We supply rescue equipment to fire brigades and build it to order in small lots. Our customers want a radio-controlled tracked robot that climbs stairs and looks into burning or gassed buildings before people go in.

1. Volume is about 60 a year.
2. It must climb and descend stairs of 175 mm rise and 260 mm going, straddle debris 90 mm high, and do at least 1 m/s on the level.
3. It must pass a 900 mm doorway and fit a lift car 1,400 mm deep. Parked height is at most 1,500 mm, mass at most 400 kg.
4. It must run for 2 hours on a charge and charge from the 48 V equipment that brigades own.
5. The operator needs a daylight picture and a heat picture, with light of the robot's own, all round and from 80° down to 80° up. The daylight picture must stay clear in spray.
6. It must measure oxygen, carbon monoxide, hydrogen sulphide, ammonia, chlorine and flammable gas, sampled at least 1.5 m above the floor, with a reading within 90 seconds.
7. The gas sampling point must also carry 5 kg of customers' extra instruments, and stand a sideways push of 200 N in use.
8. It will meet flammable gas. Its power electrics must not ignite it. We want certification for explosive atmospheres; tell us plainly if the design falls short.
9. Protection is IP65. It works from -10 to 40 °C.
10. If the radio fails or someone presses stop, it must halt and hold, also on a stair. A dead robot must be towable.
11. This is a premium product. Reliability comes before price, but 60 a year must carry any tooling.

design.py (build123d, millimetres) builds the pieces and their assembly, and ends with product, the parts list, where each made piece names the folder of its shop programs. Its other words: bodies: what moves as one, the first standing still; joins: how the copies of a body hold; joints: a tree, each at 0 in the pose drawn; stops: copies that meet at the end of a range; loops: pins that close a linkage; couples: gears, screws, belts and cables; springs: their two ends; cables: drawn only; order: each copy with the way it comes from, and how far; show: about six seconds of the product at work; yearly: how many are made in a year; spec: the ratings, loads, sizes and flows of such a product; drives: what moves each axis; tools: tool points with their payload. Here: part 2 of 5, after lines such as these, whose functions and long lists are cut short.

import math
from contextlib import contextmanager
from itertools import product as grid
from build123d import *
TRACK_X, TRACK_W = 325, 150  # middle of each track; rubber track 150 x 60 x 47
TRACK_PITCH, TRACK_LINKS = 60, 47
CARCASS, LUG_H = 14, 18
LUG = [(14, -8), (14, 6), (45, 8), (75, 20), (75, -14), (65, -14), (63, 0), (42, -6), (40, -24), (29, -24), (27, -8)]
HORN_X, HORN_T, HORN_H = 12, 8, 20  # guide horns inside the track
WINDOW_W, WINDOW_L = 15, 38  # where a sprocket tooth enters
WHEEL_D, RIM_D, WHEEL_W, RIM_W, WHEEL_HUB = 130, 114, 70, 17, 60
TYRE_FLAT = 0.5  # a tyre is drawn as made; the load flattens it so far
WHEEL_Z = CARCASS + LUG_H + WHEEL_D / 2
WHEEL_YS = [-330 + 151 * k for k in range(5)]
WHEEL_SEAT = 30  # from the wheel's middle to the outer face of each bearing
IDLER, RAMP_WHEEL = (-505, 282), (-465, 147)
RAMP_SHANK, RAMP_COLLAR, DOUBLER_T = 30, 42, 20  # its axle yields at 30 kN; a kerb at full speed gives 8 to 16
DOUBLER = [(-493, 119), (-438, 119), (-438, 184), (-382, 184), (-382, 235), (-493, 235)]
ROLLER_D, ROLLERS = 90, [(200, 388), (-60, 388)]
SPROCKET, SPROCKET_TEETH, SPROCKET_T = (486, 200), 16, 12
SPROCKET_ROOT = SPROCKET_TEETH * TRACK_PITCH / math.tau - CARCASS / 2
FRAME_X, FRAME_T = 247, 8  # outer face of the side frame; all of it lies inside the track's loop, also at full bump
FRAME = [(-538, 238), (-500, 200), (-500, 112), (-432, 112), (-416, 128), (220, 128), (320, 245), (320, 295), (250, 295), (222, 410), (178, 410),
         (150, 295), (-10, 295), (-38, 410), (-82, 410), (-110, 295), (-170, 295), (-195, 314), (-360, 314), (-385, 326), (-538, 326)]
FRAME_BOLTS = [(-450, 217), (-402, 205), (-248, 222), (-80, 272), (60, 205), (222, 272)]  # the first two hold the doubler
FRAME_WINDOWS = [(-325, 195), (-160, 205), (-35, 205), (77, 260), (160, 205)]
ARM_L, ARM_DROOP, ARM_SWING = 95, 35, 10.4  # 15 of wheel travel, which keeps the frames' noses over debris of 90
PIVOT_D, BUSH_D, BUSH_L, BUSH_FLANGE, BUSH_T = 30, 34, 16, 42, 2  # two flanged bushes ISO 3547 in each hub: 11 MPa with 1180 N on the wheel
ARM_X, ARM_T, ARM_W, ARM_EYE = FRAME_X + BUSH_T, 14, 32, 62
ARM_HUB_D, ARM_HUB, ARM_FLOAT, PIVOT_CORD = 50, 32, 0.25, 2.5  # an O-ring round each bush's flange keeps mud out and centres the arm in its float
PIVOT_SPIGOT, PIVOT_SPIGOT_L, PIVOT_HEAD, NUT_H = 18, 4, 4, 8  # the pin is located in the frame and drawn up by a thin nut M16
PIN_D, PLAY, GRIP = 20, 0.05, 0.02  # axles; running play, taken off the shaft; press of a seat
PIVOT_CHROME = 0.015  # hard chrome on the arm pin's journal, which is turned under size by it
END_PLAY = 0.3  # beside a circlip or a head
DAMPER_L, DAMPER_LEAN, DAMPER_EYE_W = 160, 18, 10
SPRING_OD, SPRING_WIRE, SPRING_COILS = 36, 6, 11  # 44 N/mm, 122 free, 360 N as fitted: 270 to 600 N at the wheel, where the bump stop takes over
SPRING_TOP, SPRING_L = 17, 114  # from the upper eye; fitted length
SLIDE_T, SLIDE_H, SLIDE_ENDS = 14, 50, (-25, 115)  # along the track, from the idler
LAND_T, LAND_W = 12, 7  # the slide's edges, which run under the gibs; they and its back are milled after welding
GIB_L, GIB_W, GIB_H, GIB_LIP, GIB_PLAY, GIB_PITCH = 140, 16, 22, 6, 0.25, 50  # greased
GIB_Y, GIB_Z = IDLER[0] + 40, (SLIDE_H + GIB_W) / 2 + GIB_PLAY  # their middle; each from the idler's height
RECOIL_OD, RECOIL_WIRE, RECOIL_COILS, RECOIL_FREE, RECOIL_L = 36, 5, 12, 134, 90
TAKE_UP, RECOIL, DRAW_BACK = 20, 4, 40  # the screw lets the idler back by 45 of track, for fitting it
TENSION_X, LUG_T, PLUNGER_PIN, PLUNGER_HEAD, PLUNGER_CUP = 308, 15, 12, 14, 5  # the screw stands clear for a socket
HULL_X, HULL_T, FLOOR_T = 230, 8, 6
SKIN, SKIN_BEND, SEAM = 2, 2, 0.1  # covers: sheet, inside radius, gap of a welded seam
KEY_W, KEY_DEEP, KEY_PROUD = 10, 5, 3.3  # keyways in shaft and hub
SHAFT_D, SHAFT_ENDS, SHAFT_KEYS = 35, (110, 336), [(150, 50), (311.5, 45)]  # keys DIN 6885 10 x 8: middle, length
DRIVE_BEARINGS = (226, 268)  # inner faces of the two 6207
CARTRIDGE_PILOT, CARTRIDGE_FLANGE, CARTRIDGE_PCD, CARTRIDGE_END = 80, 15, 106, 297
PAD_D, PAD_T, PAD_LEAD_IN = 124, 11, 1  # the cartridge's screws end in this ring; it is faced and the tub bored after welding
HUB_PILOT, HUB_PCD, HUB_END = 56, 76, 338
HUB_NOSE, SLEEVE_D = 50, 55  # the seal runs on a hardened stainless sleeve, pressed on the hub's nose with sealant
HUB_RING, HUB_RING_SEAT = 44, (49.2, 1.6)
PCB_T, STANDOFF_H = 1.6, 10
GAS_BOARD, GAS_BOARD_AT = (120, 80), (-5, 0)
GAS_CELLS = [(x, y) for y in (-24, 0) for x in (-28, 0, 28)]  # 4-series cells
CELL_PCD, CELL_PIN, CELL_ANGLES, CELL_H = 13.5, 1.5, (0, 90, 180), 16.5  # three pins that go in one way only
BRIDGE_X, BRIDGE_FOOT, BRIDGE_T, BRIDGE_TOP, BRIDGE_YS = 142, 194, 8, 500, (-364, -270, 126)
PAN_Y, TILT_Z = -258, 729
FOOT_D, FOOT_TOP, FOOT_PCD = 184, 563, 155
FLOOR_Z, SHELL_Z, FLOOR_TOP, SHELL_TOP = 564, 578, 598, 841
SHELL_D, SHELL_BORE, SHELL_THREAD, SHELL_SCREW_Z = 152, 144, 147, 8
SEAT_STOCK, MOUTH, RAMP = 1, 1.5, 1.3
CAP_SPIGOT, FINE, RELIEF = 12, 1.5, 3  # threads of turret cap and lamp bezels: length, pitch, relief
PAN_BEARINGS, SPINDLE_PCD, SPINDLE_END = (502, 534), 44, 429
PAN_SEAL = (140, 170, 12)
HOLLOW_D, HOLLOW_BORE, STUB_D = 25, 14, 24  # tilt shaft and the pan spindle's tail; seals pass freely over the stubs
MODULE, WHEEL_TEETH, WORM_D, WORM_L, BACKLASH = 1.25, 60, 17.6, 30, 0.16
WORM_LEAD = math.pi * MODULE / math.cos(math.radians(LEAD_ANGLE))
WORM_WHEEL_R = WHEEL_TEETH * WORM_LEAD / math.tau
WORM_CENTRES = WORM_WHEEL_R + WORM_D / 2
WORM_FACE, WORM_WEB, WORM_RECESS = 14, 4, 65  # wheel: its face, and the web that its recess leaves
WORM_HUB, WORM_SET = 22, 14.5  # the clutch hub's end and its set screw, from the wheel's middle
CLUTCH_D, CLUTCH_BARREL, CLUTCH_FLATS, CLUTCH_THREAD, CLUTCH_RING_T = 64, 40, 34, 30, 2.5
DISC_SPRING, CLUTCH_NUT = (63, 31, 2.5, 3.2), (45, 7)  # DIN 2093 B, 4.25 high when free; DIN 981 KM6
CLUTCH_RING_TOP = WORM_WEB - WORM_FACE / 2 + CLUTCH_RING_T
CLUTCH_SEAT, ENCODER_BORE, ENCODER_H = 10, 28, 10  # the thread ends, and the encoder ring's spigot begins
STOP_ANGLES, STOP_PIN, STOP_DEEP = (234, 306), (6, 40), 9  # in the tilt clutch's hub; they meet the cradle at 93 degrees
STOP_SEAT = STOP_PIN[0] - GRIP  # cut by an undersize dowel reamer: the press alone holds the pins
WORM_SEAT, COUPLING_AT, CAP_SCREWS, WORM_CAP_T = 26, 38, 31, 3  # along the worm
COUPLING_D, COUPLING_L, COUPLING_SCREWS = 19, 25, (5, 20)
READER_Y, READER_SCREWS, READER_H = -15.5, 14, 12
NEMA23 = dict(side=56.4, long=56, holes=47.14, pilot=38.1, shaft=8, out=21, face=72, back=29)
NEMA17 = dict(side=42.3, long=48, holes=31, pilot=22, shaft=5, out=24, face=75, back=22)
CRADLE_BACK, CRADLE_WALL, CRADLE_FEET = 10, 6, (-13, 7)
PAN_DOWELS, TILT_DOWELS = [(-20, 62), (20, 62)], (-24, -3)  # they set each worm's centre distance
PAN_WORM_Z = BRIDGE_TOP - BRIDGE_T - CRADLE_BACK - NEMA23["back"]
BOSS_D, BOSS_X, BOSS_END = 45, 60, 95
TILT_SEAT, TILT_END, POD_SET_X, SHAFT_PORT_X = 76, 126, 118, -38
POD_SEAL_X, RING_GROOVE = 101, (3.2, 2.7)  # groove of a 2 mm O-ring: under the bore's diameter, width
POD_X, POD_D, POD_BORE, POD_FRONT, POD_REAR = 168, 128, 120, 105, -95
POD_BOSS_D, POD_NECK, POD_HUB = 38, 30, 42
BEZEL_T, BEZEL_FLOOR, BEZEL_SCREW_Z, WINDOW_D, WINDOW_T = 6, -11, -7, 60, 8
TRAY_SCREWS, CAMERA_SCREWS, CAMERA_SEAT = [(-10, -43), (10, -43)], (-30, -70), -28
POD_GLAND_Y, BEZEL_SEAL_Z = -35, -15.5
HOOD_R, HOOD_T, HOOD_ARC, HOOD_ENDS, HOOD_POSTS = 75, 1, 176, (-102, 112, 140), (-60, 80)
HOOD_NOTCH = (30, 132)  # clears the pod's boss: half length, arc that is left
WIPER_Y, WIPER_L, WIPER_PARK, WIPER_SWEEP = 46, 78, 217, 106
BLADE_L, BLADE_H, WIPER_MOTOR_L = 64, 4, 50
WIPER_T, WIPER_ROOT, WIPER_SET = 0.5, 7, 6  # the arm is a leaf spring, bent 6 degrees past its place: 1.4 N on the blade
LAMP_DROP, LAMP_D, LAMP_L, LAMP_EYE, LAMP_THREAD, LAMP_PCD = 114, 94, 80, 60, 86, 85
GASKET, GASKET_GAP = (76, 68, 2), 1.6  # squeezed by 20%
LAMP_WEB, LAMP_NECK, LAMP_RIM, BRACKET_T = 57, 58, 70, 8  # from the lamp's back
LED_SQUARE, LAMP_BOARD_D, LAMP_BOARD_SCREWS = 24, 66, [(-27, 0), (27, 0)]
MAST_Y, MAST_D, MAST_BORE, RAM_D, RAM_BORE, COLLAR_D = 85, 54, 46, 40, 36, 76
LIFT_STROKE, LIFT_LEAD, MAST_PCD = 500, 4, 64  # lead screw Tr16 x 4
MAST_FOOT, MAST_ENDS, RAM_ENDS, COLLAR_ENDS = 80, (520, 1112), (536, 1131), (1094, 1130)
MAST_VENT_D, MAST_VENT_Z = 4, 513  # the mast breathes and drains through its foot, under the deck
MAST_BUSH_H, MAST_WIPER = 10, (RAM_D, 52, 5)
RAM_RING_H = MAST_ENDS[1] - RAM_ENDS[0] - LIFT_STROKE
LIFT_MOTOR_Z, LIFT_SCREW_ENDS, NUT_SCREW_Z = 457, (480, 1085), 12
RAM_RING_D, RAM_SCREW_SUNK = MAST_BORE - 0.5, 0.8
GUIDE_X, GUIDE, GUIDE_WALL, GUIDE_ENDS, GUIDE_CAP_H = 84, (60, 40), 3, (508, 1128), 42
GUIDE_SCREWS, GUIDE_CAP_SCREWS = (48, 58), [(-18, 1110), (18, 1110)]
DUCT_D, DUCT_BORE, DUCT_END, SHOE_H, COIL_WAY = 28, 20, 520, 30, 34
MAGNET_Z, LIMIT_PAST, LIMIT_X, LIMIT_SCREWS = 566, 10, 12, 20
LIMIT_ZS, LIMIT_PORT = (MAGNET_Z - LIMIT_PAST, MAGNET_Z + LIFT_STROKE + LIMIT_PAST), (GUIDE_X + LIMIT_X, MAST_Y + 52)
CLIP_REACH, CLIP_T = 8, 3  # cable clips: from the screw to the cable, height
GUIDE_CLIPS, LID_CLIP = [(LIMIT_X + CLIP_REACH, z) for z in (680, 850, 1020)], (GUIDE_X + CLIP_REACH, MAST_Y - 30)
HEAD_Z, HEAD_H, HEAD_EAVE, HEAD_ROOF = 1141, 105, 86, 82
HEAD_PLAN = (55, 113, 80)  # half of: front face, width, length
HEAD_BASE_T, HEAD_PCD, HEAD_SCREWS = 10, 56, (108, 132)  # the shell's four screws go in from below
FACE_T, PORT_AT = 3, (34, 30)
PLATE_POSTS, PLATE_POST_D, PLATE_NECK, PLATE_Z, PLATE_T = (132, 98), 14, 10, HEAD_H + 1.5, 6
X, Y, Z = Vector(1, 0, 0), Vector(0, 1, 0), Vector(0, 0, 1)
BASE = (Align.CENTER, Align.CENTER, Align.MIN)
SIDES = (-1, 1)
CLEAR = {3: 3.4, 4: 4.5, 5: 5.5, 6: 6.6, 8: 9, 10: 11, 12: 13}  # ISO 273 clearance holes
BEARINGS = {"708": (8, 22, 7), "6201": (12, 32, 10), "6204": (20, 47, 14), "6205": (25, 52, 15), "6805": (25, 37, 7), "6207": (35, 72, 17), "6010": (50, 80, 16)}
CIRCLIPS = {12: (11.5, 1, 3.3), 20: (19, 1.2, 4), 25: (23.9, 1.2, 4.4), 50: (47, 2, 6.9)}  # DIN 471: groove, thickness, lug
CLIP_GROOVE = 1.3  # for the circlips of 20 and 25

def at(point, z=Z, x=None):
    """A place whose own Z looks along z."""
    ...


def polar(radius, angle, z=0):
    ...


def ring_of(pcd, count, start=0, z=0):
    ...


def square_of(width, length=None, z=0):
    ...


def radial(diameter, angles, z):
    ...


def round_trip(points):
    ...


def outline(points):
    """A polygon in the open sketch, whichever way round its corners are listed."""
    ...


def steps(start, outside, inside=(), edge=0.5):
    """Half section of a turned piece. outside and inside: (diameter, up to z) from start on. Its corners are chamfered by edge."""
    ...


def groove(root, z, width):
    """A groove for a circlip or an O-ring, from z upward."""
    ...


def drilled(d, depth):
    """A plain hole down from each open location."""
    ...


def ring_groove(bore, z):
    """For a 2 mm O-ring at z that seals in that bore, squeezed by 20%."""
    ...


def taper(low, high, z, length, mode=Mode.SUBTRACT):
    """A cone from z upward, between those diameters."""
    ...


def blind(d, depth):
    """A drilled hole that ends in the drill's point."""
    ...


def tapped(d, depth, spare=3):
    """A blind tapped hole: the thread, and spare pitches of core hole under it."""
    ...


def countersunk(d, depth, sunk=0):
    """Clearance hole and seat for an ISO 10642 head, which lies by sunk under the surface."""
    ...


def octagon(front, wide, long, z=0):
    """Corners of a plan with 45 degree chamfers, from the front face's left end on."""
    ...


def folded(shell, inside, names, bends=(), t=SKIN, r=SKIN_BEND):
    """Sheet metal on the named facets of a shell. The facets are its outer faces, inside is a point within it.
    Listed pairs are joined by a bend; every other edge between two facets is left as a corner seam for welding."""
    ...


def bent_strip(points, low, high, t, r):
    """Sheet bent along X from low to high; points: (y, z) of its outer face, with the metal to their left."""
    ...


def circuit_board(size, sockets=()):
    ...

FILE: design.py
def cell_pins(cell=(0, 0)):
    return [polar(CELL_PCD / 2, angle) + cell for angle in CELL_ANGLES]


def make_gas_board():
    return circuit_board(GAS_BOARD, [pin for cell in GAS_CELLS for pin in cell_pins(cell)])


# ---------------------------------------------------------------- running gear; Z is the distance from the robot's middle
def pivot(wheel_y):
    return Vector(wheel_y, WHEEL_Z) - polar(ARM_L, -ARM_DROOP)


def damper_eyes(wheel_y):
    low = pivot(wheel_y) + polar(ARM_EYE, -ARM_DROOP)
    return low, low + polar(DAMPER_L, 90 - DAMPER_LEAN)


def damper_stroke():
    return DAMPER_L - (damper_eyes(0)[1] - pivot(0) - polar(ARM_EYE, ARM_SWING - ARM_DROOP)).length


def gib_screws():
    return [(GIB_Y + k * GIB_PITCH, IDLER[1] + s * GIB_Z) for k in (-1, 0, 1) for s in SIDES]


def make_side_frame():
    with BuildPart() as frame:
        with BuildSketch() as plate:
            outline(FRAME)
            fillet(plate.vertices(), 15)
            with Locations(*FRAME_WINDOWS):
                SlotOverall(100, 40, mode=Mode.SUBTRACT)
            with Locations(*FRAME_BOLTS):
                Circle(CLEAR[12] / 2, mode=Mode.SUBTRACT)
            with Locations(*[damper_eyes(y)[1] for y in WHEEL_YS]):
                Circle(7.15, mode=Mode.SUBTRACT)
            with Locations(*ROLLERS):
                Circle(PIN_D / 2 + 0.15, mode=Mode.SUBTRACT)
        extrude(amount=FRAME_T)
        with Locations((0, 0, FRAME_T)):
            with Locations(*[pivot(y) for y in WHEEL_YS], RAMP_WHEEL):
                drilled(PIVOT_SPIGOT, FRAME_T)
            with Locations(*gib_screws()):
                drilled(8, FRAME_T)
    return frame.part


def make_doubler():
    """Welded on the frame's nose, it takes the ramp wheel's axle and passes its moment to two of the frame's bolts."""
    with BuildPart() as doubler:
        with BuildSketch() as plate:
            outline(DOUBLER)
            fillet(plate.vertices(), 15)
            with Locations(*FRAME_BOLTS[:2]):
                Circle(7, mode=Mode.SUBTRACT)
        extrude(amount=DOUBLER_T)
        with Locations((*RAMP_WHEEL, DOUBLER_T)):
            drilled(RAMP_SHANK, DOUBLER_T)
    return doubler.part


def make_ramp_axle():
    """A thin nut M16 draws its collar against the doubler, so it can be changed."""
    bore, end = BEARINGS["6205"][0], TRACK_X + WHEEL_SEAT + END_PLAY
    with BuildPart() as shaft:
        revolve(steps(FRAME_X - FRAME_T - NUT_H, [(16, FRAME_X - PIVOT_SPIGOT_L), (PIVOT_SPIGOT - PLAY, FRAME_X + 0.5), (RAMP_SHANK - PLAY, FRAME_X + DOUBLER_T),
                                                  (RAMP_COLLAR, TRACK_X - WHEEL_W / 2 - 2), (31, TRACK_X - WHEEL_SEAT), (bore, end + 5)]))
        groove(CIRCLIPS[bore][0], end, CLIP_GROOVE)
        with Locations(*radial(RAMP_COLLAR, [0], FRAME_X + DOUBLER_T + 10)):
            blind(6, 6)  # a hook spanner holds it while the nut is tightened
    return shaft.part


def make_damper_boss():
    high = ARM_X + ARM_T - FRAME_X
    with BuildPart() as boss:
        revolve(steps(1 - FRAME_T, [(14, 0), (20, high)]))
        with Locations((0, 0, high)):
            tapped(8, 15)
    return boss.part


def lug(seat, base, d):
    """Welded on at seat from the robot's middle, with its hole in line with the idler's spring."""
    reach, half = TENSION_X - seat, RECOIL_OD / 2 - 1
    with BuildPart() as part:
        with BuildSketch() as plate:
            outline([(-reach, -base / 2), (half + 1, -half), (half + 1, half), (-reach, base / 2)])
            fillet(plate.vertices().group_by(Axis.X)[-1], 12)
        extrude(amount=LUG_T)
        with Locations((0, 0, LUG_T)):
            drilled(d, LUG_T)
    return part.part


def make_tension_lug():
    return lug(FRAME_X, 56, 16)


def make_spring_lug():
    return lug(FRAME_X + SLIDE_T, RECOIL_OD - 2, PLUNGER_PIN + 0.5)


def make_plunger():
    """The tension screw bears in its cup. Z runs rearward from the spring's seat on the slide, which moves between its clip and its shoulder."""
    clip, top = -LUG_T - TAKE_UP, RECOIL_L + PLUNGER_HEAD
    with BuildPart() as plunger:
        revolve(steps(clip - 4, [(PLUNGER_PIN, RECOIL), (22, RECOIL_L), (RECOIL_OD, top)], [(0, top - PLUNGER_CUP), (17, top)]))
        groove(CIRCLIPS[12][0], clip - 1.1, 1.1)
    return plunger.part


def make_recoil_spring():
    with BuildPart() as spring:
        revolve(steps(0, [(RECOIL_OD, RECOIL_L)], [(RECOIL_OD - 2 * RECOIL_WIRE, RECOIL_L)], edge=0))
    return spring.part


def make_gib():
    """Its lip reaches over the idler's slide, toward -Y."""
    with BuildPart() as gib:
        block(-GIB_L / 2, GIB_L / 2, -GIB_W / 2, GIB_W / 2, 0, GIB_H)
        block(-GIB_L / 2, GIB_L / 2, -GIB_W / 2 - GIB_LIP, 0, LAND_T + GIB_PLAY, GIB_H)
        with Locations(*[(k * GIB_PITCH, 0, GIB_H) for k in (-1, 0, 1)]):
            drilled(CLEAR[8], GIB_H)
    return gib.part


def idler_slide_blank():
    front, rear = SLIDE_ENDS
    with BuildPart() as slide:
        with BuildSketch():
            with Locations(((front + rear) / 2, 0)):
                RectangleRounded(rear - front, SLIDE_H, 4)
        extrude(amount=SLIDE_T)
        with Locations((0, 0, SLIDE_T)):
            drilled(PIN_D, SLIDE_T)
    return slide.part


def make_idler_slide():
    with BuildPart() as slide:
        add(idler_slide_blank())
        for y in (-SLIDE_H / 2, SLIDE_H / 2):
            block(*SLIDE_ENDS, y - LAND_W, y + LAND_W, LAND_T, SLIDE_T, Mode.SUBTRACT)
    return slide.part


def make_swing_arm():
    with BuildPart() as arm:
        with BuildSketch() as plan:
            Circle(ARM_HUB_D / 2)
            with Locations((ARM_L, 0)):
                Circle(PIN_D)
            Rectangle(ARM_L, ARM_W, align=(Align.MIN, Align.CENTER))
            fillet([v for v in plan.vertices() if abs(abs(v.Y) - ARM_W / 2) < 1e-6], 12)
        extrude(amount=ARM_T)
        Cylinder(ARM_HUB_D / 2, ARM_HUB, align=BASE)
        for x, d, high in ((0, BUSH_D, ARM_HUB), (ARM_EYE, 8, ARM_T), (ARM_L, PIN_D, ARM_T)):  # bushes, damper screw, axle
            with Locations((x, 0, high)):
                drilled(d, high)
    return arm.part


def make_arm_pin():
    neck = ARM_X + ARM_HUB + BUSH_T + ARM_FLOAT
    with BuildPart() as pin:
        revolve(steps(FRAME_X - FRAME_T - NUT_H, [(16, FRAME_X - PIVOT_SPIGOT_L), (PIVOT_SPIGOT - PLAY, FRAME_X),
                                                  (PIVOT_D - PLAY - 2 * PIVOT_CHROME, neck), (ARM_HUB_D, neck + PIVOT_HEAD)], edge=0.4))
        with Locations(*ring_of(20, 2, 0, neck + PIVOT_HEAD)):
            blind(5, 7)  # a pin spanner holds it while the nut is tightened
    return pin.part


def axle(seat):
    """Welded into its arm or slide, whose face lies at seat."""
    end = TRACK_X + WHEEL_SEAT + END_PLAY
    with BuildPart() as shaft:
        revolve(steps(seat - ARM_T + 1, [(PIN_D - PLAY, seat), (26, TRACK_X - WHEEL_SEAT), (PIN_D, end + 5)]))
        groove(CIRCLIPS[20][0], end, CLIP_GROOVE)
    return shaft.part


def make_wheel_axle():
    return axle(ARM_X + ARM_T)


def make_idler_axle():
    return axle(FRAME_X + SLIDE_T)


def wheel_on(number):
    half, (_, seat, width) = WHEEL_W / 2, BEARINGS[number]
    with BuildPart() as wheel:
        revolve(steps(-half, [(RIM_D, RIM_W - half), (WHEEL_HUB, half - RIM_W), (RIM_D, half)],
                      [(seat - GRIP, width - WHEEL_SEAT), (seat - 6, WHEEL_SEAT - width), (seat - GRIP, half)]))
        with Locations(*ring_of(86, 6, 30, half)):
            drilled(18, WHEEL_W)
    return wheel.part


def make_wheel():
    return wheel_on("6204")


def make_ramp_wheel():
    return wheel_on("6205")


def make_tyre():
    with BuildPart() as tyre:
        revolve(steps(0, [(WHEEL_D + 2 * TYRE_FLAT, RIM_W)], [(RIM_D, RIM_W)], edge=0))
        fillet(tyre.edges().filter_by(GeomType.CIRCLE).group_by(SortBy.RADIUS)[-1], 2)
    return tyre.part


def make_return_roller():
    half = WHEEL_W / 2
    with BuildPart() as roller:
        revolve(steps(-half, [(ROLLER_D, RIM_W - half), (40, half - RIM_W), (ROLLER_D, half)], [(PIN_D, half)], edge=1))
    return roller.part


def make_roller_axle():
    end = TRACK_X + WHEEL_W / 2 + END_PLAY
    with BuildPart() as shaft:
        revolve(steps(FRAME_X - FRAME_T + 1, [(PIN_D, FRAME_X), (28, TRACK_X - WHEEL_W / 2 - END_PLAY),
                                              (PIN_D - 0.2, end + 5)]))  # room for the acetal to swell
        groove(CIRCLIPS[20][0], end, CLIP_GROOVE)
    return shaft.part


def make_spring():
    with BuildPart() as spring:
        coil = Edge.make_helix((SPRING_L - SPRING_WIRE) / SPRING_COILS, SPRING_L - SPRING_WIRE, (SPRING_OD - SPRING_WIRE) / 2, (0, 0, SPRING_WIRE / 2))
        with BuildSketch(Plane(coil @ 0, z_dir=coil % 0)):
            Circle(SPRING_WIRE / 2)
        sweep(path=coil, is_frenet=True)
    return spring.part


def damper_eye(z):
    with Locations((0, 0, z)):
        Cylinder(10, DAMPER_EYE_W - 0.2, rotation=(90, 0, 0))
        Cylinder(5.03, DAMPER_EYE_W, rotation=(90, 0, 0), mode=Mode.SUBTRACT)


def make_damper_body():
    """Z runs from the upper eye to the lower one."""
    with BuildPart() as body:
        revolve(steps(7, [(9, SPRING_TOP - 3), (SPRING_OD, SPRING_TOP), (22, 86)], [(0, 30), (16, 80), (8.1, 86)]))
        damper_eye(0)
    return body.part


def make_damper_rod():
    seat = SPRING_TOP + SPRING_L
    with BuildPart() as rod:  # piston, rod, bump stop, spring seat
        revolve(steps(72, [(15.9, 80), (8, 86 + damper_stroke()), (20, seat), (SPRING_OD, seat + 3), (9, DAMPER_L - 7)]))
        damper_eye(DAMPER_L)
    return rod.part


def track_loop(off):
    """The line at off outside the track's inner face, round all its wheels, starting on the sprocket."""
    wheels = [(SPROCKET, SPROCKET_ROOT), *[(p, ROLLER_D / 2) for p in ROLLERS], (IDLER, WHEEL_D / 2), (RAMP_WHEEL, WHEEL_D / 2),
              *[((y, WHEEL_Z), WHEEL_D / 2) for y in (WHEEL_YS[0], WHEEL_YS[-1])]]
    normals = [math.degrees(math.atan2(b[1] - a[1], b[0] - a[0]) + math.asin((ra - rb) / math.dist(a, b))) - 90
               for (a, ra), (b, rb) in round_trip(wheels)]
    runs = []
    for k, ((a, ra), (b, rb)) in enumerate(round_trip(wheels)):
        come, go = normals[k - 1], normals[k]
        arc = [Vector(a) + polar(ra + off, angle) for angle in (come, come + (go - come) % 360 / 2, go)]
        runs += [Edge.make_three_point_arc(*arc), Edge.make_line(arc[-1], Vector(b) + polar(rb + off, go))]
    return runs


def track_station(link):
    """The plane on the pitch line at that link: X across, Y along, Z outward."""
    runs = track_loop(CARCASS / 2)
    left = link / TRACK_LINKS * sum(e.length for e in runs)
    for run in runs:
        if left <= run.length:
            way = run % (left / run.length)
            return Plane(run @ (left / run.length), x_dir=-Z, z_dir=way.cross(Z))
        left -= run.length


def make_track():
    links = [track_station(k) for k in range(TRACK_LINKS)]
    with BuildPart() as tread:
        with BuildSketch():
            add(Face(Wire(track_loop(CARCASS + LUG_H))))
        extrude(amount=TRACK_W / 2, both=True)
        chamfer(tread.edges().filter_by(Axis.Z, reverse=True), 6)
    with BuildSketch() as lugs:
        for s in SIDES:
            outline([(s * min(u, TRACK_W / 2 - 1), v) for u, v in LUG])
    with BuildPart() as track:
        with BuildSketch():
            add(Face(Wire(track_loop(CARCASS))))
        extrude(amount=TRACK_W / 2, both=True)
        with BuildSketch(*links):
            add(lugs.sketch)
        extrude(amount=CARCASS + LUG_H)
        with BuildSketch(*links):
            Rectangle(2 * LUG[0][0] + 4, 11)  # the steel core, across the channel
        extrude(amount=CARCASS / 2 + 6)
        add(tread.part, mode=Mode.INTERSECT)
        with BuildSketch():
            add(Face(Wire(track_loop(0))))
        extrude(amount=TRACK_W, both=True, mode=Mode.SUBTRACT)
        with BuildSketch(*links):
            with Locations(*[(s * HORN_X, 0) for s in SIDES]):
                Rectangle(HORN_T, 16)
        extrude(amount=-CARCASS / 2 - HORN_H)
        with BuildSketch(*[track_station(k + 0.5) for k in range(TRACK_LINKS)]):
            Rectangle(WINDOW_W, WINDOW_L)
        extrude(amount=CARCASS, both=True, mode=Mode.SUBTRACT)
    return track.part


# ---------------------------------------------------------------- track drive
def make_sprocket():
    with BuildPart() as sprocket:
        with BuildSketch() as plate:
            Circle(SPROCKET_ROOT)
            with PolarLocations(SPROCKET_ROOT, SPROCKET_TEETH):
                outline([(-4, -18), (16, -7), (16, 7), (-4, 18)])
            fillet([v for v in plate.vertices() if abs(v.Y) > 1e-6], 4)
            with BuildSketch(mode=Mode.PRIVATE) as window:
                outline([(56, -14), (122, -41), (122, 41), (56, 14)])
                fillet(window.vertices(), 10)
            with PolarLocations(0, 8):
                add(window.sketch, mode=Mode.SUBTRACT)
        extrude(amount=SPROCKET_T)
        with Locations((0, 0, SPROCKET_T)):
            drilled(HUB_PILOT, SPROCKET_T)
            with Locations(*ring_of(HUB_PCD, 6)):
                drilled(CLEAR[8], SPROCKET_T)
    return sprocket.part


def keyway(width, reach, low, high):
    with Locations((0, 0, low)):
        Box(reach, width, high - low, align=(Align.MIN, Align.CENTER, Align.MIN), mode=Mode.SUBTRACT)


def make_sprocket_hub():
    start, seat = DRIVE_BEARINGS[1] + BEARINGS["6207"][2], TRACK_X - SPROCKET_T / 2
    with BuildPart() as hub:
        revolve(steps(start, [(HUB_NOSE, CARTRIDGE_END + 1.5), (96, seat), (HUB_PILOT - PLAY, HUB_END)],
                      [(SHAFT_D, HUB_END - HUB_RING_SEAT[1]), (HUB_RING_SEAT[0], HUB_END)]))
        keyway(KEY_W, SHAFT_D / 2 + KEY_PROUD, start, HUB_END)
        with Locations(*ring_of(HUB_PCD, 6, 0, seat)):
            drilled(8, seat - CARTRIDGE_END - 1.5)
    return hub.part


def make_seal_sleeve():
    start, end = DRIVE_BEARINGS[1] + BEARINGS["6207"][2] + 1, CARTRIDGE_END + 1.5
    with BuildPart() as sleeve:
        revolve(steps(start, [(SLEEVE_D, end)], [(HUB_NOSE - PLAY, end)], edge=0.8))
    return sleeve.part


def make_drive_shaft():
    (inner, outer), width = DRIVE_BEARINGS, BEARINGS["6207"][2]
    with BuildPart() as shaft:
        revolve(steps(SHAFT_ENDS[0], [(SHAFT_D - 0.03, inner - 2), (SHAFT_D, inner + width), (42, outer), (SHAFT_D, outer + width),
                                      (SHAFT_D - 0.03, SHAFT_ENDS[1])], edge=0.8))
        with BuildSketch(Plane.YZ.offset(SHAFT_D / 2 - KEY_DEEP)):
            for middle, length in SHAFT_KEYS:
                with Locations((0, middle)):
                    SlotOverall(length, KEY_W - GRIP, rotation=90)
        extrude(amount=6, mode=Mode.SUBTRACT)
        with Locations((0, 0, SHAFT_ENDS[1])):
            tapped(10, 21)
    return shaft.part


def make_cartridge():
    _, seat, width = BEARINGS["6207"]
    shoulder, face = DRIVE_BEARINGS[1] + width, HULL_X + PAD_T + CARTRIDGE_FLANGE
    with BuildPart() as cartridge:
        revolve(steps(HULL_X - HULL_T + 0.5, [(CARTRIDGE_PILOT - PLAY, HULL_X + PAD_T), (PAD_D, face), (88, CARTRIDGE_END)],
                      [(seat - GRIP, shoulder), (64, shoulder + 3), (seat, CARTRIDGE_END)]))
        ring_groove(CARTRIDGE_PILOT, HULL_X - HULL_T / 2)
        with Locations(*ring_of(CARTRIDGE_PCD, 6, 0, face)):
            drilled(CLEAR[8], CARTRIDGE_FLANGE)
    return cartridge.part


def make_end_plate():
    with BuildPart() as plate:
        revolve(steps(0.2 - HUB_RING_SEAT[1], [(HUB_RING, 0), (HUB_PILOT, 6)], [(CLEAR[10], 6)]))
    return plate.part


# ---------------------------------------------------------------- worm drives: X along the worm, Z along the wheel's axis
def worm_gap(radius):
    """Half the width of the worm's groove at that radius."""
    return WORM_LEAD / 4 + (radius - WORM_D / 2) * math.tan(math.radians(20))


def make_worm():
    root, past, turns = WORM_D / 2 - 1.25 * MODULE, WORM_D / 2 + MODULE + 0.3, math.ceil(WORM_L / 2 / WORM_LEAD) + 1
    with BuildPart() as turn:
        with BuildSketch(Plane.XZ):
            outline([(root, -worm_gap(root)), (past, -worm_gap(past)), (past, worm_gap(past)), (root, worm_gap(root))])
        sweep(path=Edge.make_helix(WORM_LEAD, WORM_LEAD, WORM_D / 2), is_frenet=True)
    with BuildPart() as worm:
        revolve(steps(-WORM_SEAT - 7, [(8, -WORM_SEAT), (2 * root - 2, -WORM_L / 2), (WORM_D + 2 * MODULE, WORM_L / 2), (2 * root - 2, WORM_SEAT),
                                       (8, COUPLING_AT + 11)], edge=0.4).rotate(Axis.Z, 30))
        for k in range(-turns, turns):
            with Locations((0, 0, k * WORM_LEAD)):
                add(turn.part, mode=Mode.SUBTRACT)
    return worm.part


def make_worm_wheel():
    """Its gaps wrap round the worm, which lies at +X and along Y."""
    half, outside, root = WORM_FACE / 2, WORM_WHEEL_R + 1.5 * MODULE, WORM_D / 2 + 1.25 * MODULE
    curve = 2 * WORM_WHEEL_R * math.sin(math.radians(20)) * math.cos(math.radians(20)) ** 3

    def flank(radius, s, slant):
        """At that radius from the worm's axis: its thread, half the backlash, and the flank's curve away from where the two roll on each other."""
        return -radius, s * ((WORM_LEAD + BACKLASH) / 2 - worm_gap(radius) + (WORM_D / 2 / slant - radius) ** 2 * slant / curve)

    with BuildPart() as gap:
        for wrap in (-48, -24, 0, 24, 48):
            slant = math.cos(math.radians(wrap))
            past = (WORM_CENTRES - outside - 0.5) / slant
            with BuildSketch(Pos(WORM_CENTRES, WORM_LEAD * wrap / 360) * Rot(0, wrap, 0)):
                with BuildLine():
                    for s in SIDES:
                        ThreePointArc(*[flank(r, s, slant) for r in (root, (root + past) / 2, past)])
                    for r in (root, past):
                        Line(flank(r, -1, slant), flank(r, 1, slant))
                make_face()
        loft()
    with BuildPart() as wheel:
        revolve(steps(-half, [(2 * outside, half)], [(CLUTCH_BARREL, WORM_WEB - half), (WORM_RECESS, half)], edge=0.4))
        Torus(WORM_CENTRES, WORM_D / 2 - MODULE, mode=Mode.SUBTRACT)  # throat
        with PolarLocations(0, WHEEL_TEETH, 180 / WHEEL_TEETH):
            add(gap.part, mode=Mode.SUBTRACT)
    return wheel.part


def clutch_hub_blank():
    half = WORM_FACE / 2
    with BuildPart() as hub:
        revolve(steps(-WORM_HUB, [(44, -half - 3), (CLUTCH_D, -half), (CLUTCH_BARREL - PLAY, CLUTCH_RING_TOP), (CLUTCH_THREAD, CLUTCH_SEAT),
                                  (ENCODER_BORE - PLAY, NEMA23["back"] - READER_H + ENCODER_H)], [(HOLLOW_D, NEMA23["back"] - READER_H + ENCODER_H)], edge=0.4))
        for d, angles in ((8, [180]), (STOP_SEAT, STOP_ANGLES)):
            with Locations(*radial(44, angles, -WORM_SET)):
                drilled(d, 12)
    return hub.part


def make_clutch_hub():
    with BuildPart() as hub:
        add(clutch_hub_blank())
        with Locations(*[(0, s * (CLUTCH_FLATS / 2 + 3), CLUTCH_RING_TOP - CLUTCH_RING_T - 0.5) for s in SIDES]):
            Box(CLUTCH_BARREL, 6, CLUTCH_RING_T + 1, align=BASE, mode=Mode.SUBTRACT)  # flats for the ring
    return hub.part


def make_clutch_ring():
    with BuildPart() as ring:
        with BuildSketch(mode=Mode.PRIVATE) as eye:
            Circle(CLUTCH_BARREL / 2 + 0.15)
            Rectangle(CLUTCH_D, CLUTCH_FLATS + 0.3, mode=Mode.INTERSECT)
        with BuildSketch():
            Circle(CLUTCH_D / 2)
            add(eye.sketch, mode=Mode.SUBTRACT)
        extrude(amount=CLUTCH_RING_T)
    return ring.part


def make_disc_spring():
    outer, inner, t, high = DISC_SPRING
    with BuildPart() as spring:
        with BuildSketch(Plane.XZ):
            outline([(inner / 2, high - t), (outer / 2 - 1, 0), (outer / 2, 0), (outer / 2, t), (inner / 2 + 1, high), (inner / 2, high)])
        revolve()
    return spring.part


def make_clutch_nut():
    d, high = CLUTCH_NUT
    with BuildPart() as nut:
        revolve(steps(0, [(d, high)], [(CLUTCH_THREAD, high)]))
        with PolarLocations(d / 2, 4):
            Box(4, 5, high, align=BASE, mode=Mode.SUBTRACT)
    return nut.part


def block(x0, x1, y0, y1, z0, z1, mode=Mode.ADD):
    with Locations((x0, y0, z0)):
        Box(x1 - x0, y1 - y0, z1 - z0, align=Align.MIN, mode=mode)


def cradle(motor, plate, half):
    """Back plate (x0, x1, y0, y1) with two bearing walls and the motor's wall, half wide to each side."""
    back, face, (_, seat, width) = motor["back"], motor["face"], BEARINGS["708"]
    end = WORM_SEAT + width
    with BuildPart() as frame:
        block(*plate, back, back + CRADLE_BACK)
        block(-end, 1 - WORM_SEAT, -14, 14, -20, back)
        block(WORM_SEAT - 1, end + 2, -14, 14, -20, back)
        block(face - CRADLE_WALL, face, -half, half, -half, back)
        with Locations(at((-end, 0, 0), -X)):
            drilled(seat - GRIP / 2, 2 * end)
            drilled(18, 2 * end + 2)
        with Locations(*[at((-end, 0, s * CAP_SCREWS / 2), -X) for s in SIDES]):
            drilled(3, width + 1)
        with Locations(at((face, 0, 0), X)):
            drilled(motor["pilot"] + 0.1, CRADLE_WALL)
            with Locations(*square_of(motor["holes"])):
                drilled(5 if motor is NEMA23 else CLEAR[3], CRADLE_WALL)
        with Locations(*[(s * READER_SCREWS / 2, READER_Y, back + CRADLE_BACK) for s in SIDES]):
            drilled(CLEAR[3], CRADLE_BACK)
            drilled(6.5, 4)
    return frame.part


def make_pan_cradle():
    with BuildPart() as frame:
        add(cradle(NEMA23, (-47, NEMA23["face"], -29, 29), 29))
        with Locations(*[p + Vector(0, -WORM_CENTRES, NEMA23["back"] + CRADLE_BACK) for p in ring_of(FOOT_PCD, 6)[1:3]]):
            drilled(CLEAR[8], CRADLE_BACK)  # it hangs on two of the foot's screws
        with Locations(*[(x, y - WORM_CENTRES, NEMA23["back"] + CRADLE_BACK) for x, y in PAN_DOWELS]):
            drilled(6, CRADLE_BACK)
    return frame.part


def make_tilt_cradle():
    foot = TILT_Z - FLOOR_TOP
    with BuildPart() as frame:
        add(cradle(NEMA17, (-WORM_SEAT - 7, foot, -29, 14), 21))
        with Locations(*[at((foot, y, NEMA17["back"] + CRADLE_BACK / 2), X) for y in CRADLE_FEET]):
            tapped(5, 13)
        with Locations(*[at((foot, y, NEMA17["back"] + CRADLE_BACK / 2), X) for y in TILT_DOWELS]):
            blind(4, 9)
    return frame.part


def make_worm_cap():
    with BuildPart() as cap:
        with BuildSketch():
            RectangleRounded(CAP_SCREWS + 10, 26, 3)
            Circle(9, mode=Mode.SUBTRACT)
            with GridLocations(CAP_SCREWS, 0, 2, 1):
                Circle(CLEAR[3] / 2, mode=Mode.SUBTRACT)
        extrude(amount=WORM_CAP_T)
    return cap.part


# ---------------------------------------------------------------- turret; Z is the height above the floor
def make_turret_foot():
    (lower, upper), (_, seat, width) = PAN_BEARINGS, BEARINGS["6010"]
    with BuildPart() as foot:
        revolve(steps(BRIDGE_TOP, [(FOOT_D, FOOT_TOP)],
                      [(seat - GRIP, lower + width), (73, upper), (seat - GRIP, upper + width), (PAN_SEAL[1], FOOT_TOP)], edge=1))
        with Locations(*[at(p, -Z) for p in ring_of(FOOT_PCD, 6, 0, BRIDGE_TOP)]):
            tapped(8, 19)
        with Locations(*[at((x, y, BRIDGE_TOP), -Z) for x, y in PAN_DOWELS]):
            blind(6, 13)
    return foot.part

def make_pan_spindle():
    (lower, upper), (d, _, width) = PAN_BEARINGS, BEARINGS["6010"]
    with BuildPart() as spindle:
        revolve(steps(SPINDLE_END, [(HOLLOW_D - 0.03, BRIDGE_TOP - 2.5), (d, upper + width), (60, FLOOR_Z), (30 - PLAY, FLOOR_Z + 6)],
                      [(HOLLOW_BORE, FLOOR_Z + 6)]))
        groove(CIRCLIPS[50][0], lower - 2.15, 2.15)
        with Locations(*ring_of(SPINDLE_PCD, 4, 45, FLOOR_Z)):
            tapped(6, 13)
        z = PAN_WORM_Z - WORM_SET
        block(-HOLLOW_D, 1 - HOLLOW_D / 2, -8, 8, z - 5, z + 5, Mode.SUBTRACT)  # flat for the clutch's set screw
    return spindle.part


def shell_screws(diameter):
    return radial(diameter, (90, 210, 330), SHELL_Z + SHELL_SCREW_Z)


def cradle_feet(z, ys=CRADLE_FEET, way=-1):
    return [at((NEMA17["back"] + CRADLE_BACK / 2, WORM_CENTRES + y, z), Z * way) for y in ys]


def make_turret_floor():
    spigot = SHELL_BORE + MOUTH - 0.1
    with BuildPart() as floor:
        revolve(steps(FOOT_TOP - PAN_SEAL[2], [(PAN_SEAL[0], FLOOR_Z), (FOOT_D, SHELL_Z), (spigot, SHELL_Z + SHELL_SCREW_Z + 3),
                                               (SHELL_BORE - 0.1, FLOOR_TOP)],
                      [(PAN_SEAL[0] - 7, FLOOR_Z), (30, FLOOR_TOP)], edge=1))
        ring_groove(SHELL_BORE, FLOOR_TOP - 4)
        with Locations(*ring_of(SPINDLE_PCD, 4, 45, FLOOR_TOP)):
            drilled(CLEAR[6], FLOOR_TOP - FLOOR_Z)
        with Locations(*cradle_feet(FLOOR_Z)):
            countersunk(5, FLOOR_TOP - FLOOR_Z)
        with Locations(*cradle_feet(FLOOR_TOP, TILT_DOWELS, 1)):
            blind(4, 9)
        with Locations(*shell_screws(spigot)):
            tapped(5, 10)
    return floor.part


def shell_seats():
    """From and to, of the seats for the floor's and the cap's O-rings."""
    return (SHELL_Z + SHELL_SCREW_Z + 3.5 + RAMP, FLOOR_TOP + 1), (SHELL_TOP - CAP_SPIGOT - 11, SHELL_TOP - CAP_SPIGOT - 2 - RAMP)


def make_turret_shell():
    (a, b), (c, d), mouth = *shell_seats(), SHELL_BORE + MOUTH
    with BuildPart() as shell:
        revolve(steps(SHELL_Z, [(SHELL_D, SHELL_TOP)],
                      [(mouth, a - RAMP), (SHELL_BORE, b), (SHELL_BORE - SEAT_STOCK, c), (SHELL_BORE, d + RAMP), (SHELL_THREAD, SHELL_TOP)], edge=0.4))
        taper(mouth, SHELL_BORE, a - RAMP, RAMP)
        taper(SHELL_BORE, mouth, d, RAMP)
        with Locations(*radial(SHELL_D, (0, 180), TILT_Z)):
            drilled(BOSS_D + 0.1, 12)
        with Locations(*shell_screws(SHELL_D)):
            countersunk(5, 6)
    return shell.part


def make_turret_cap():
    with BuildPart() as cap:
        revolve(steps(-CAP_SPIGOT - 10, [(SHELL_BORE - 0.2, -CAP_SPIGOT), (SHELL_THREAD, 0), (SHELL_D, 5)], [(132, 0), (0, 5)], edge=1))
        groove(SHELL_THREAD - 2.6, -RELIEF, RELIEF)  # thread relief
        ring_groove(SHELL_BORE, -CAP_SPIGOT - 6)
        with Locations(*ring_of(138, 2, 90, 5)):
            blind(4, 4)  # for a pin spanner
    return cap.part


def make_turret_boss():
    """Goes through the shell from inside; the two are bored in line after welding. Z is the distance from the pan axis."""
    with BuildPart() as boss:
        revolve(steps(BOSS_X, [(55, 66), (BOSS_D, BOSS_END)], [(32, TILT_SEAT), (BEARINGS["6805"][1] - GRIP, BOSS_END)]))
    return boss.part


def tilt_clip():
    """Where the circlip outside each bearing begins."""
    return TILT_SEAT + BEARINGS["6805"][2] + END_PLAY / 3


def make_tilt_shaft():
    """Slides through the bare bosses and the worm wheel. Z runs along the shaft, X upward and Y forward."""
    land, stub, end = HOLLOW_D - GRIP, STUB_D - PLAY, BOSS_END - 0.5
    with BuildPart() as shaft:
        revolve(steps(-TILT_END, [(stub, -end), (land, end), (stub, TILT_END)], [(HOLLOW_BORE, TILT_END)]))
        with BuildSketch(Plane.XZ):  # lead-ins for bearings, circlips and seals
            for s in SIDES:
                outline([(stub / 2, s * end), (land / 2, s * end), (stub / 2, s * (end + 1.5))])
        revolve()
        for z in (-tilt_clip() - CLIP_GROOVE, tilt_clip()):
            groove(CIRCLIPS[25][0], z, CLIP_GROOVE)
        block(HOLLOW_D / 2 - 1, HOLLOW_D, -8, 8, -WORM_SET - 5, -WORM_SET + 5, Mode.SUBTRACT)
        for s in SIDES:
            ring_groove(STUB_D, s * POD_SEAL_X)
            block(-8, 8, STUB_D / 2 - 1, HOLLOW_D, s * POD_SET_X - 5, s * POD_SET_X + 5, Mode.SUBTRACT)
        with Locations(*radial(HOLLOW_D, [180], SHAFT_PORT_X)):
            drilled(12, HOLLOW_D / 2)  # the pods' cables enter here
    return shaft.part


# ---------------------------------------------------------------- pods and lamps; Z looks forward, Y up
def bezel_screws(diameter, z):
    return radial(diameter, (45, 135, 225, 315), z + BEZEL_SCREW_Z)


def pod_seat():
    """From and to, of the seat for the bezel's O-ring."""
    front = POD_FRONT - BEZEL_T
    return front - 21, front + BEZEL_SCREW_Z - 3.5 - RAMP


def make_pod_tube():
    front, (low, high) = POD_FRONT - BEZEL_T, pod_seat()
    with BuildPart() as tube:
        revolve(steps(POD_REAR, [(POD_D, front)], [(POD_BORE - SEAT_STOCK, low), (POD_BORE, high + RAMP), (POD_BORE + MOUTH, front)]))
        taper(POD_BORE, POD_BORE + MOUTH, high, RAMP)
        with Locations(*radial(POD_D, [0], 0)):
            drilled(POD_BOSS_D + 0.1, 12)
        with Locations(*bezel_screws(POD_D, front)):
            countersunk(4, 6)
    return tube.part


def make_pod_boss():
    """Z is the distance from the pan axis."""
    with BuildPart() as boss:
        revolve(steps(BOSS_END + 1, [(POD_NECK, POD_X - POD_D / 2 - 1), (POD_BOSS_D, POD_SET_X - 5.5), (POD_HUB, TILT_END + 2)],
                      [(STUB_D, TILT_END + 2)]))
        with Locations(*radial(POD_HUB, [0], POD_SET_X)):
            drilled(8, 11)
    return boss.part


def make_pod_cap():
    with BuildPart() as cap:
        revolve(steps(-4, [(POD_D, 0), (POD_BORE - SEAT_STOCK - 0.4, 3)]))
        with Locations((0, POD_GLAND_Y, 3)):
            drilled(12, 7)
    return cap.part


def make_pod_bezel():
    spigot = POD_BORE + MOUTH - 0.1
    with BuildPart() as bezel:
        revolve(steps(-20, [(POD_BORE - 0.1, BEZEL_SCREW_Z - 3), (spigot, 0), (POD_D, BEZEL_T)],
                      [(110, BEZEL_FLOOR), (WINDOW_D - 8, BEZEL_T - WINDOW_T), (WINDOW_D, BEZEL_T)], edge=0.8))
        ring_groove(POD_BORE, BEZEL_SEAL_Z)
        with Locations(*bezel_screws(spigot, 0)):
            tapped(4, 8)
        with Locations(*[at((x, y, BEZEL_FLOOR), -Z) for x, y in TRAY_SCREWS]):
            tapped(4, 8)
    return bezel.part


def make_wiper_bezel():
    with BuildPart() as bezel:
        add(make_pod_bezel())
        with Locations((0, WIPER_Y, BEZEL_T)):
            drilled(10, BEZEL_T - BEZEL_FLOOR)
    return bezel.part


def make_wiper_arm():
    """Runs along Y and presses on the middle of the blade; Z is the height above the window."""
    tip, low = WIPER_L - BLADE_L / 2 + 4, BLADE_H + 1
    with BuildPart() as arm:
        add(bent_strip([(-6, WIPER_ROOT), (10, WIPER_ROOT), (22, low), (tip, low)], -6, 6, WIPER_T, 4 * WIPER_T))
        with BuildSketch() as plan:
            Circle(5)
            Rectangle(4, tip, align=(Align.CENTER, Align.MIN))
            fillet([v for v in plan.vertices() if 0 < v.Y < 6], 3)
            with BuildSketch(mode=Mode.PRIVATE) as eye:  # on the flat of the motor's shaft
                Circle(1.6)
                split(bisect_by=Plane.YZ.offset(1.15), keep=Keep.BOTTOM)
            add(eye.sketch, mode=Mode.SUBTRACT)
        extrude(amount=2 * WIPER_ROOT, mode=Mode.INTERSECT)
    return arm.part


def make_camera_tray():
    with BuildPart() as tray:
        add(bent_strip([(CAMERA_SEAT, CAMERA_SCREWS[-1] - 10), (CAMERA_SEAT, 0), (-50, 0)], -17, 17, SKIN, SKIN_BEND))
        with Locations(*TRAY_SCREWS):
            drilled(CLEAR[4], SKIN)
        with Locations(*[at((0, CAMERA_SEAT, z), Y) for z in CAMERA_SCREWS]):
            drilled(CLEAR[3], SKIN)
    return tray.part


def make_hood():
    (rear, edge, peak), (notch, waist) = HOOD_ENDS, HOOD_NOTCH
    with BuildPart() as hood:
        for low, high, arc in ((rear, -notch, HOOD_ARC), (-notch, notch, waist), (notch, peak + 1, HOOD_ARC)):
            revolve(steps(low, [(2 * HOOD_R, high)], [(2 * (HOOD_R - HOOD_T), high)], edge=0).rotate(Axis.Z, 90 - arc / 2), revolution_arc=arc)
        split(bisect_by=Plane((0, 0, edge), z_dir=(0, edge - peak, HOOD_R)), keep=Keep.BOTTOM)
        with Locations(*[place for z in HOOD_POSTS for place in radial(2 * HOOD_R, [90], z)]):
            drilled(CLEAR[4], 3)
    return hood.part


def make_hood_post():
    high = HOOD_R - HOOD_T - POD_D / 2 - 0.15
    with BuildPart() as post:
        revolve(steps(0, [(9, high)], edge=0.3))
        with Locations((0, 0, high)):
            drilled(4, high)
    return post.part


def make_lamp_bracket():
    """Welded under the pod; it is also the lamp's back."""
    with BuildPart() as bracket:
        with BuildSketch() as plate:
            Circle(LAMP_D / 2)
            Rectangle(36, LAMP_DROP, align=(Align.CENTER, Align.MIN))
            with Locations((0, LAMP_DROP)):
                Circle(POD_D / 2 + SEAM, mode=Mode.SUBTRACT)
        extrude(amount=BRACKET_T)
        with Locations((0, 0, BRACKET_T)):
            drilled(12, BRACKET_T)
            with Locations(*ring_of(LAMP_PCD, 3, 30)):
                drilled(CLEAR[4], BRACKET_T)
    return bracket.part


def make_lamp_body():
    with BuildPart() as body:
        revolve(steps(0, [(LAMP_D, LAMP_NECK), (LAMP_THREAD, LAMP_RIM)],
                      [(GASKET[0] + 0.4, GASKET_GAP), (GASKET[1], LAMP_WEB - 10), (8, LAMP_WEB), (LAMP_BOARD_D + 3, LAMP_RIM)], edge=0.75))
        groove(LAMP_THREAD - 2.6, LAMP_NECK, RELIEF)  # thread relief
        with Locations(*[at(p, -Z) for p in ring_of(LAMP_PCD, 3, 30)]):
            tapped(4, 10)
        with Locations(*[(x, y, LAMP_WEB) for x, y in LAMP_BOARD_SCREWS]):
            drilled(3, 10)
    return body.part


def make_lamp_bezel():
    with BuildPart() as bezel:
        revolve(steps(LAMP_NECK, [(LAMP_D, LAMP_L)], [(LAMP_THREAD, LAMP_RIM + 1), (78.5, LAMP_RIM + GASKET_GAP + 5), (LAMP_EYE, LAMP_L)], edge=0.8))
    return bezel.part


def make_lamp_board():
    with BuildPart() as board:
        with BuildSketch():
            Circle(LAMP_BOARD_D / 2)
            Circle(2.5, mode=Mode.SUBTRACT)
            with Locations(*LAMP_BOARD_SCREWS):
                Circle(1.6, mode=Mode.SUBTRACT)
        extrude(amount=PCB_T)
    return board.part


# ---------------------------------------------------------------- mast; Z is the height above the floor
def make_mast_foot():
    _, seat, width = BEARINGS["6201"]
    top = BRIDGE_TOP + MAST_FOOT
    with BuildPart() as foot:
        revolve(steps(BRIDGE_TOP, [(COLLAR_D, top)], [(seat, BRIDGE_TOP + width), (27, MAST_ENDS[0]), (MAST_D + 0.2, top)]))
        with Locations(*[at(p, -Z) for p in ring_of(MAST_PCD, 4, 45, BRIDGE_TOP)]):
            tapped(5, 13)
        with Locations(*radial(COLLAR_D, [90], MAST_VENT_Z)):
            drilled(MAST_VENT_D, COLLAR_D / 2)
    return foot.part


def make_motor_bell():
    top = BRIDGE_TOP - BRIDGE_T
    with BuildPart() as bell:
        revolve(steps(LIFT_MOTOR_Z, [(52, top - 6), (COLLAR_D, top)], [(25.1, LIFT_MOTOR_Z + 4), (44, top)]))
        with Locations(*ring_of(MAST_PCD, 4, 45, top)):
            drilled(CLEAR[5], 6)
        with Locations(*ring_of(32, 4, 45, LIFT_MOTOR_Z + 4)):
            drilled(CLEAR[4], 4)
        with Locations(*radial(52, [270], LIFT_SCREW_ENDS[0] + 12 - COUPLING_SCREWS[1])):
            drilled(10, 8)  # reaches the coupling's screw
    return bell.part


def make_mast_tube():
    with BuildPart() as tube:
        revolve(steps(MAST_ENDS[0], [(MAST_D, MAST_ENDS[1])], [(MAST_BORE, MAST_ENDS[1])], edge=0))
    return tube.part


def make_ram_tube():
    with BuildPart() as tube:
        revolve(steps(RAM_ENDS[0], [(RAM_D, RAM_ENDS[1])], [(RAM_BORE, RAM_ENDS[1])], edge=0))
        with Locations(*radial(RAM_RING_D, (0, 180), RAM_ENDS[0] + NUT_SCREW_Z)):
            countersunk(4, 7, RAM_SCREW_SUNK)
    return tube.part


def make_ram_ring():
    with BuildPart() as ring:
        revolve(steps(0, [(RAM_RING_D, RAM_RING_H)], [(RAM_D + 0.2, RAM_RING_H)]))
        with Locations(*radial(RAM_RING_D, (0, 180), NUT_SCREW_Z)):
            countersunk(4, 4, RAM_SCREW_SUNK)
    return ring.part


def make_mast_collar():
    low, high = COLLAR_ENDS
    with BuildPart() as collar:
        revolve(steps(low, [(COLLAR_D, high)], [(MAST_D + 0.2, MAST_ENDS[1]), (50, MAST_ENDS[1] + MAST_BUSH_H),
                                                (RAM_D + 2, high - 0.5 - MAST_WIPER[2]), (MAST_WIPER[1], high)], edge=0.8))
        with Locations(*radial(COLLAR_D, (45, 135), low + 9)):
            drilled(6, 12)
    return collar.part


def make_mast_bush():
    with BuildPart() as bush:
        revolve(steps(0, [(50 - PLAY, MAST_BUSH_H)], [(RAM_D + 0.3, MAST_BUSH_H)]))
    return bush.part


def make_ram_flange():
    with BuildPart() as flange:
        revolve(steps(RAM_ENDS[1] - 30, [(RAM_BORE - 0.1, RAM_ENDS[1]), (COLLAR_D, HEAD_Z)], edge=1))
        with Locations(*ring_of(HEAD_PCD, 4, 45, HEAD_Z)):
            drilled(5, HEAD_Z - RAM_ENDS[1])
    return flange.part


def make_guide_base():
    high = GUIDE_ENDS[0] - BRIDGE_TOP
    with BuildPart() as base:
        with BuildSketch():
            RectangleRounded(74, 74, 5)
            Circle(COIL_WAY / 2, mode=Mode.SUBTRACT)
        extrude(amount=high)
        with Locations(*square_of(*GUIDE_SCREWS, high)):
            drilled(5, high)
    return base.part


def limit_screws():
    return [(LIMIT_X, z + s * LIMIT_SCREWS / 2) for z in LIMIT_ZS for s in SIDES]


def make_guide_tube():
    with BuildPart() as tube:
        with BuildSketch(Plane.XY.offset(GUIDE_ENDS[0])):
            RectangleRounded(*GUIDE, 1)
            Rectangle(*[size - 2 * GUIDE_WALL for size in GUIDE], mode=Mode.SUBTRACT)
        extrude(amount=GUIDE_ENDS[1] - GUIDE_ENDS[0])
        with Locations(*[at((x, GUIDE[1] / 2, z), Y) for x, z in limit_screws() + GUIDE_CLIPS + GUIDE_CAP_SCREWS]):
            drilled(3, GUIDE_WALL)
    return tube.part


def make_guide_cap():
    """Bears the duct, and so keeps the head from turning."""
    (wide, deep), top = [size + 8 for size in GUIDE], GUIDE_ENDS[1] + 10
    low = top - GUIDE_CAP_H
    with BuildPart() as cap:
        block(-wide / 2, wide / 2, -deep / 2, deep / 2, low, top)
        chamfer(cap.edges().group_by(Axis.Z)[-1].filter_by(Axis.X), 8)
        with BuildSketch(Plane.YZ.offset(-wide / 2)):
            outline([(-deep / 2, low), (-6, low - 36), (6, low - 36), (deep / 2, low)])
        extrude(amount=3.7)  # the cheek toward the mast
        block(-GUIDE[0] / 2 - 0.3, GUIDE[0] / 2 + 0.3, -GUIDE[1] / 2 - 0.3, GUIDE[1] / 2 + 0.3, low, GUIDE_ENDS[1], Mode.SUBTRACT)
        with Locations((0, 0, top)):
            drilled(DUCT_D + 0.5, 10)
        with Locations((0, 0, top - 5)):
            Cylinder(DUCT_D / 2 + 2.5, 3.6, mode=Mode.SUBTRACT)  # groove for a 27 x 3 O-ring
        with Locations(*[at((x, deep / 2, z), Y) for x, z in GUIDE_CAP_SCREWS]):
            drilled(CLEAR[3], 4)
    return cap.part


def make_duct_shoe():
    """Slides in the guide; with the cap it takes a twist of the raised head"""
    wide, deep = [size - 2 * GUIDE_WALL - 0.6 for size in GUIDE]
    with BuildPart() as shoe:
        with BuildSketch():
            RectangleRounded(wide, deep, 2)
            Circle(DUCT_D / 2 + 0.15, mode=Mode.SUBTRACT)
            with Locations((LIMIT_X + CLIP_REACH / 2, deep / 2)):
                Rectangle(CLIP_REACH + 6, 2, mode=Mode.SUBTRACT)  # passes the tips of the screws
        extrude(amount=SHOE_H)
    return shoe.part


def make_duct():
    top = HEAD_Z + HEAD_BASE_T
    with BuildPart() as duct:
        revolve(steps(DUCT_END, [(DUCT_D, top)], [(DUCT_BORE, top)], edge=0))
    return duct.part


# ---------------------------------------------------------------- sensor head
def head_shell():
    front, wide, long = HEAD_PLAN
    cut, brow = long - wide + front, long - HEAD_ROOF + front
    shell = {"roof": octagon(front, HEAD_ROOF, long, HEAD_H)}
    for s in SIDES:
        shell["end", s] = [(-front, s * long, 0), (front, s * long, 0), (front, s * long, HEAD_H), (-front, s * long, HEAD_H)]
        shell["side", s] = [(s * wide, -cut, 0), (s * wide, cut, 0), (s * wide, cut, HEAD_EAVE), (s * wide, -cut, HEAD_EAVE)]
        shell["eave", s] = [(s * wide, -cut, HEAD_EAVE), (s * wide, cut, HEAD_EAVE), (s * HEAD_ROOF, brow, HEAD_H), (s * HEAD_ROOF, -brow, HEAD_H)]
        for t in SIDES:
            corners = [(front, long, 0), (wide, cut, 0), (wide, cut, HEAD_EAVE), (HEAD_ROOF, brow, HEAD_H), (front, long, HEAD_H)]
            shell["corner", s, t] = [(s * x, t * y, z) for x, y, z in corners]
    return shell, (0, 0, 0)


def make_head_wall():
    """Half of the head's wall; the other half is the same, turned round."""
    run = [("corner", -1, -1), ("end", -1), ("corner", 1, -1), ("side", 1)]
    with BuildPart() as wall:
        add(folded(*head_shell(), run, list(zip(run, run[1:]))))
        with BuildSketch(Plane.XZ.offset(HEAD_PLAN[2])):
            with Locations(PORT_AT):
                Circle(5.15)
        extrude(amount=-SKIN, mode=Mode.SUBTRACT)
    return wall.part


def make_head_roof():
    eaves = [("eave", s) for s in SIDES]
    with BuildPart() as roof:
        add(folded(*head_shell(), ["roof", *eaves], [("roof", eave) for eave in eaves]))
        with Locations(*square_of(*PLATE_POSTS, HEAD_H)):
            drilled(PLATE_NECK + 0.4, SKIN)
    return roof.part
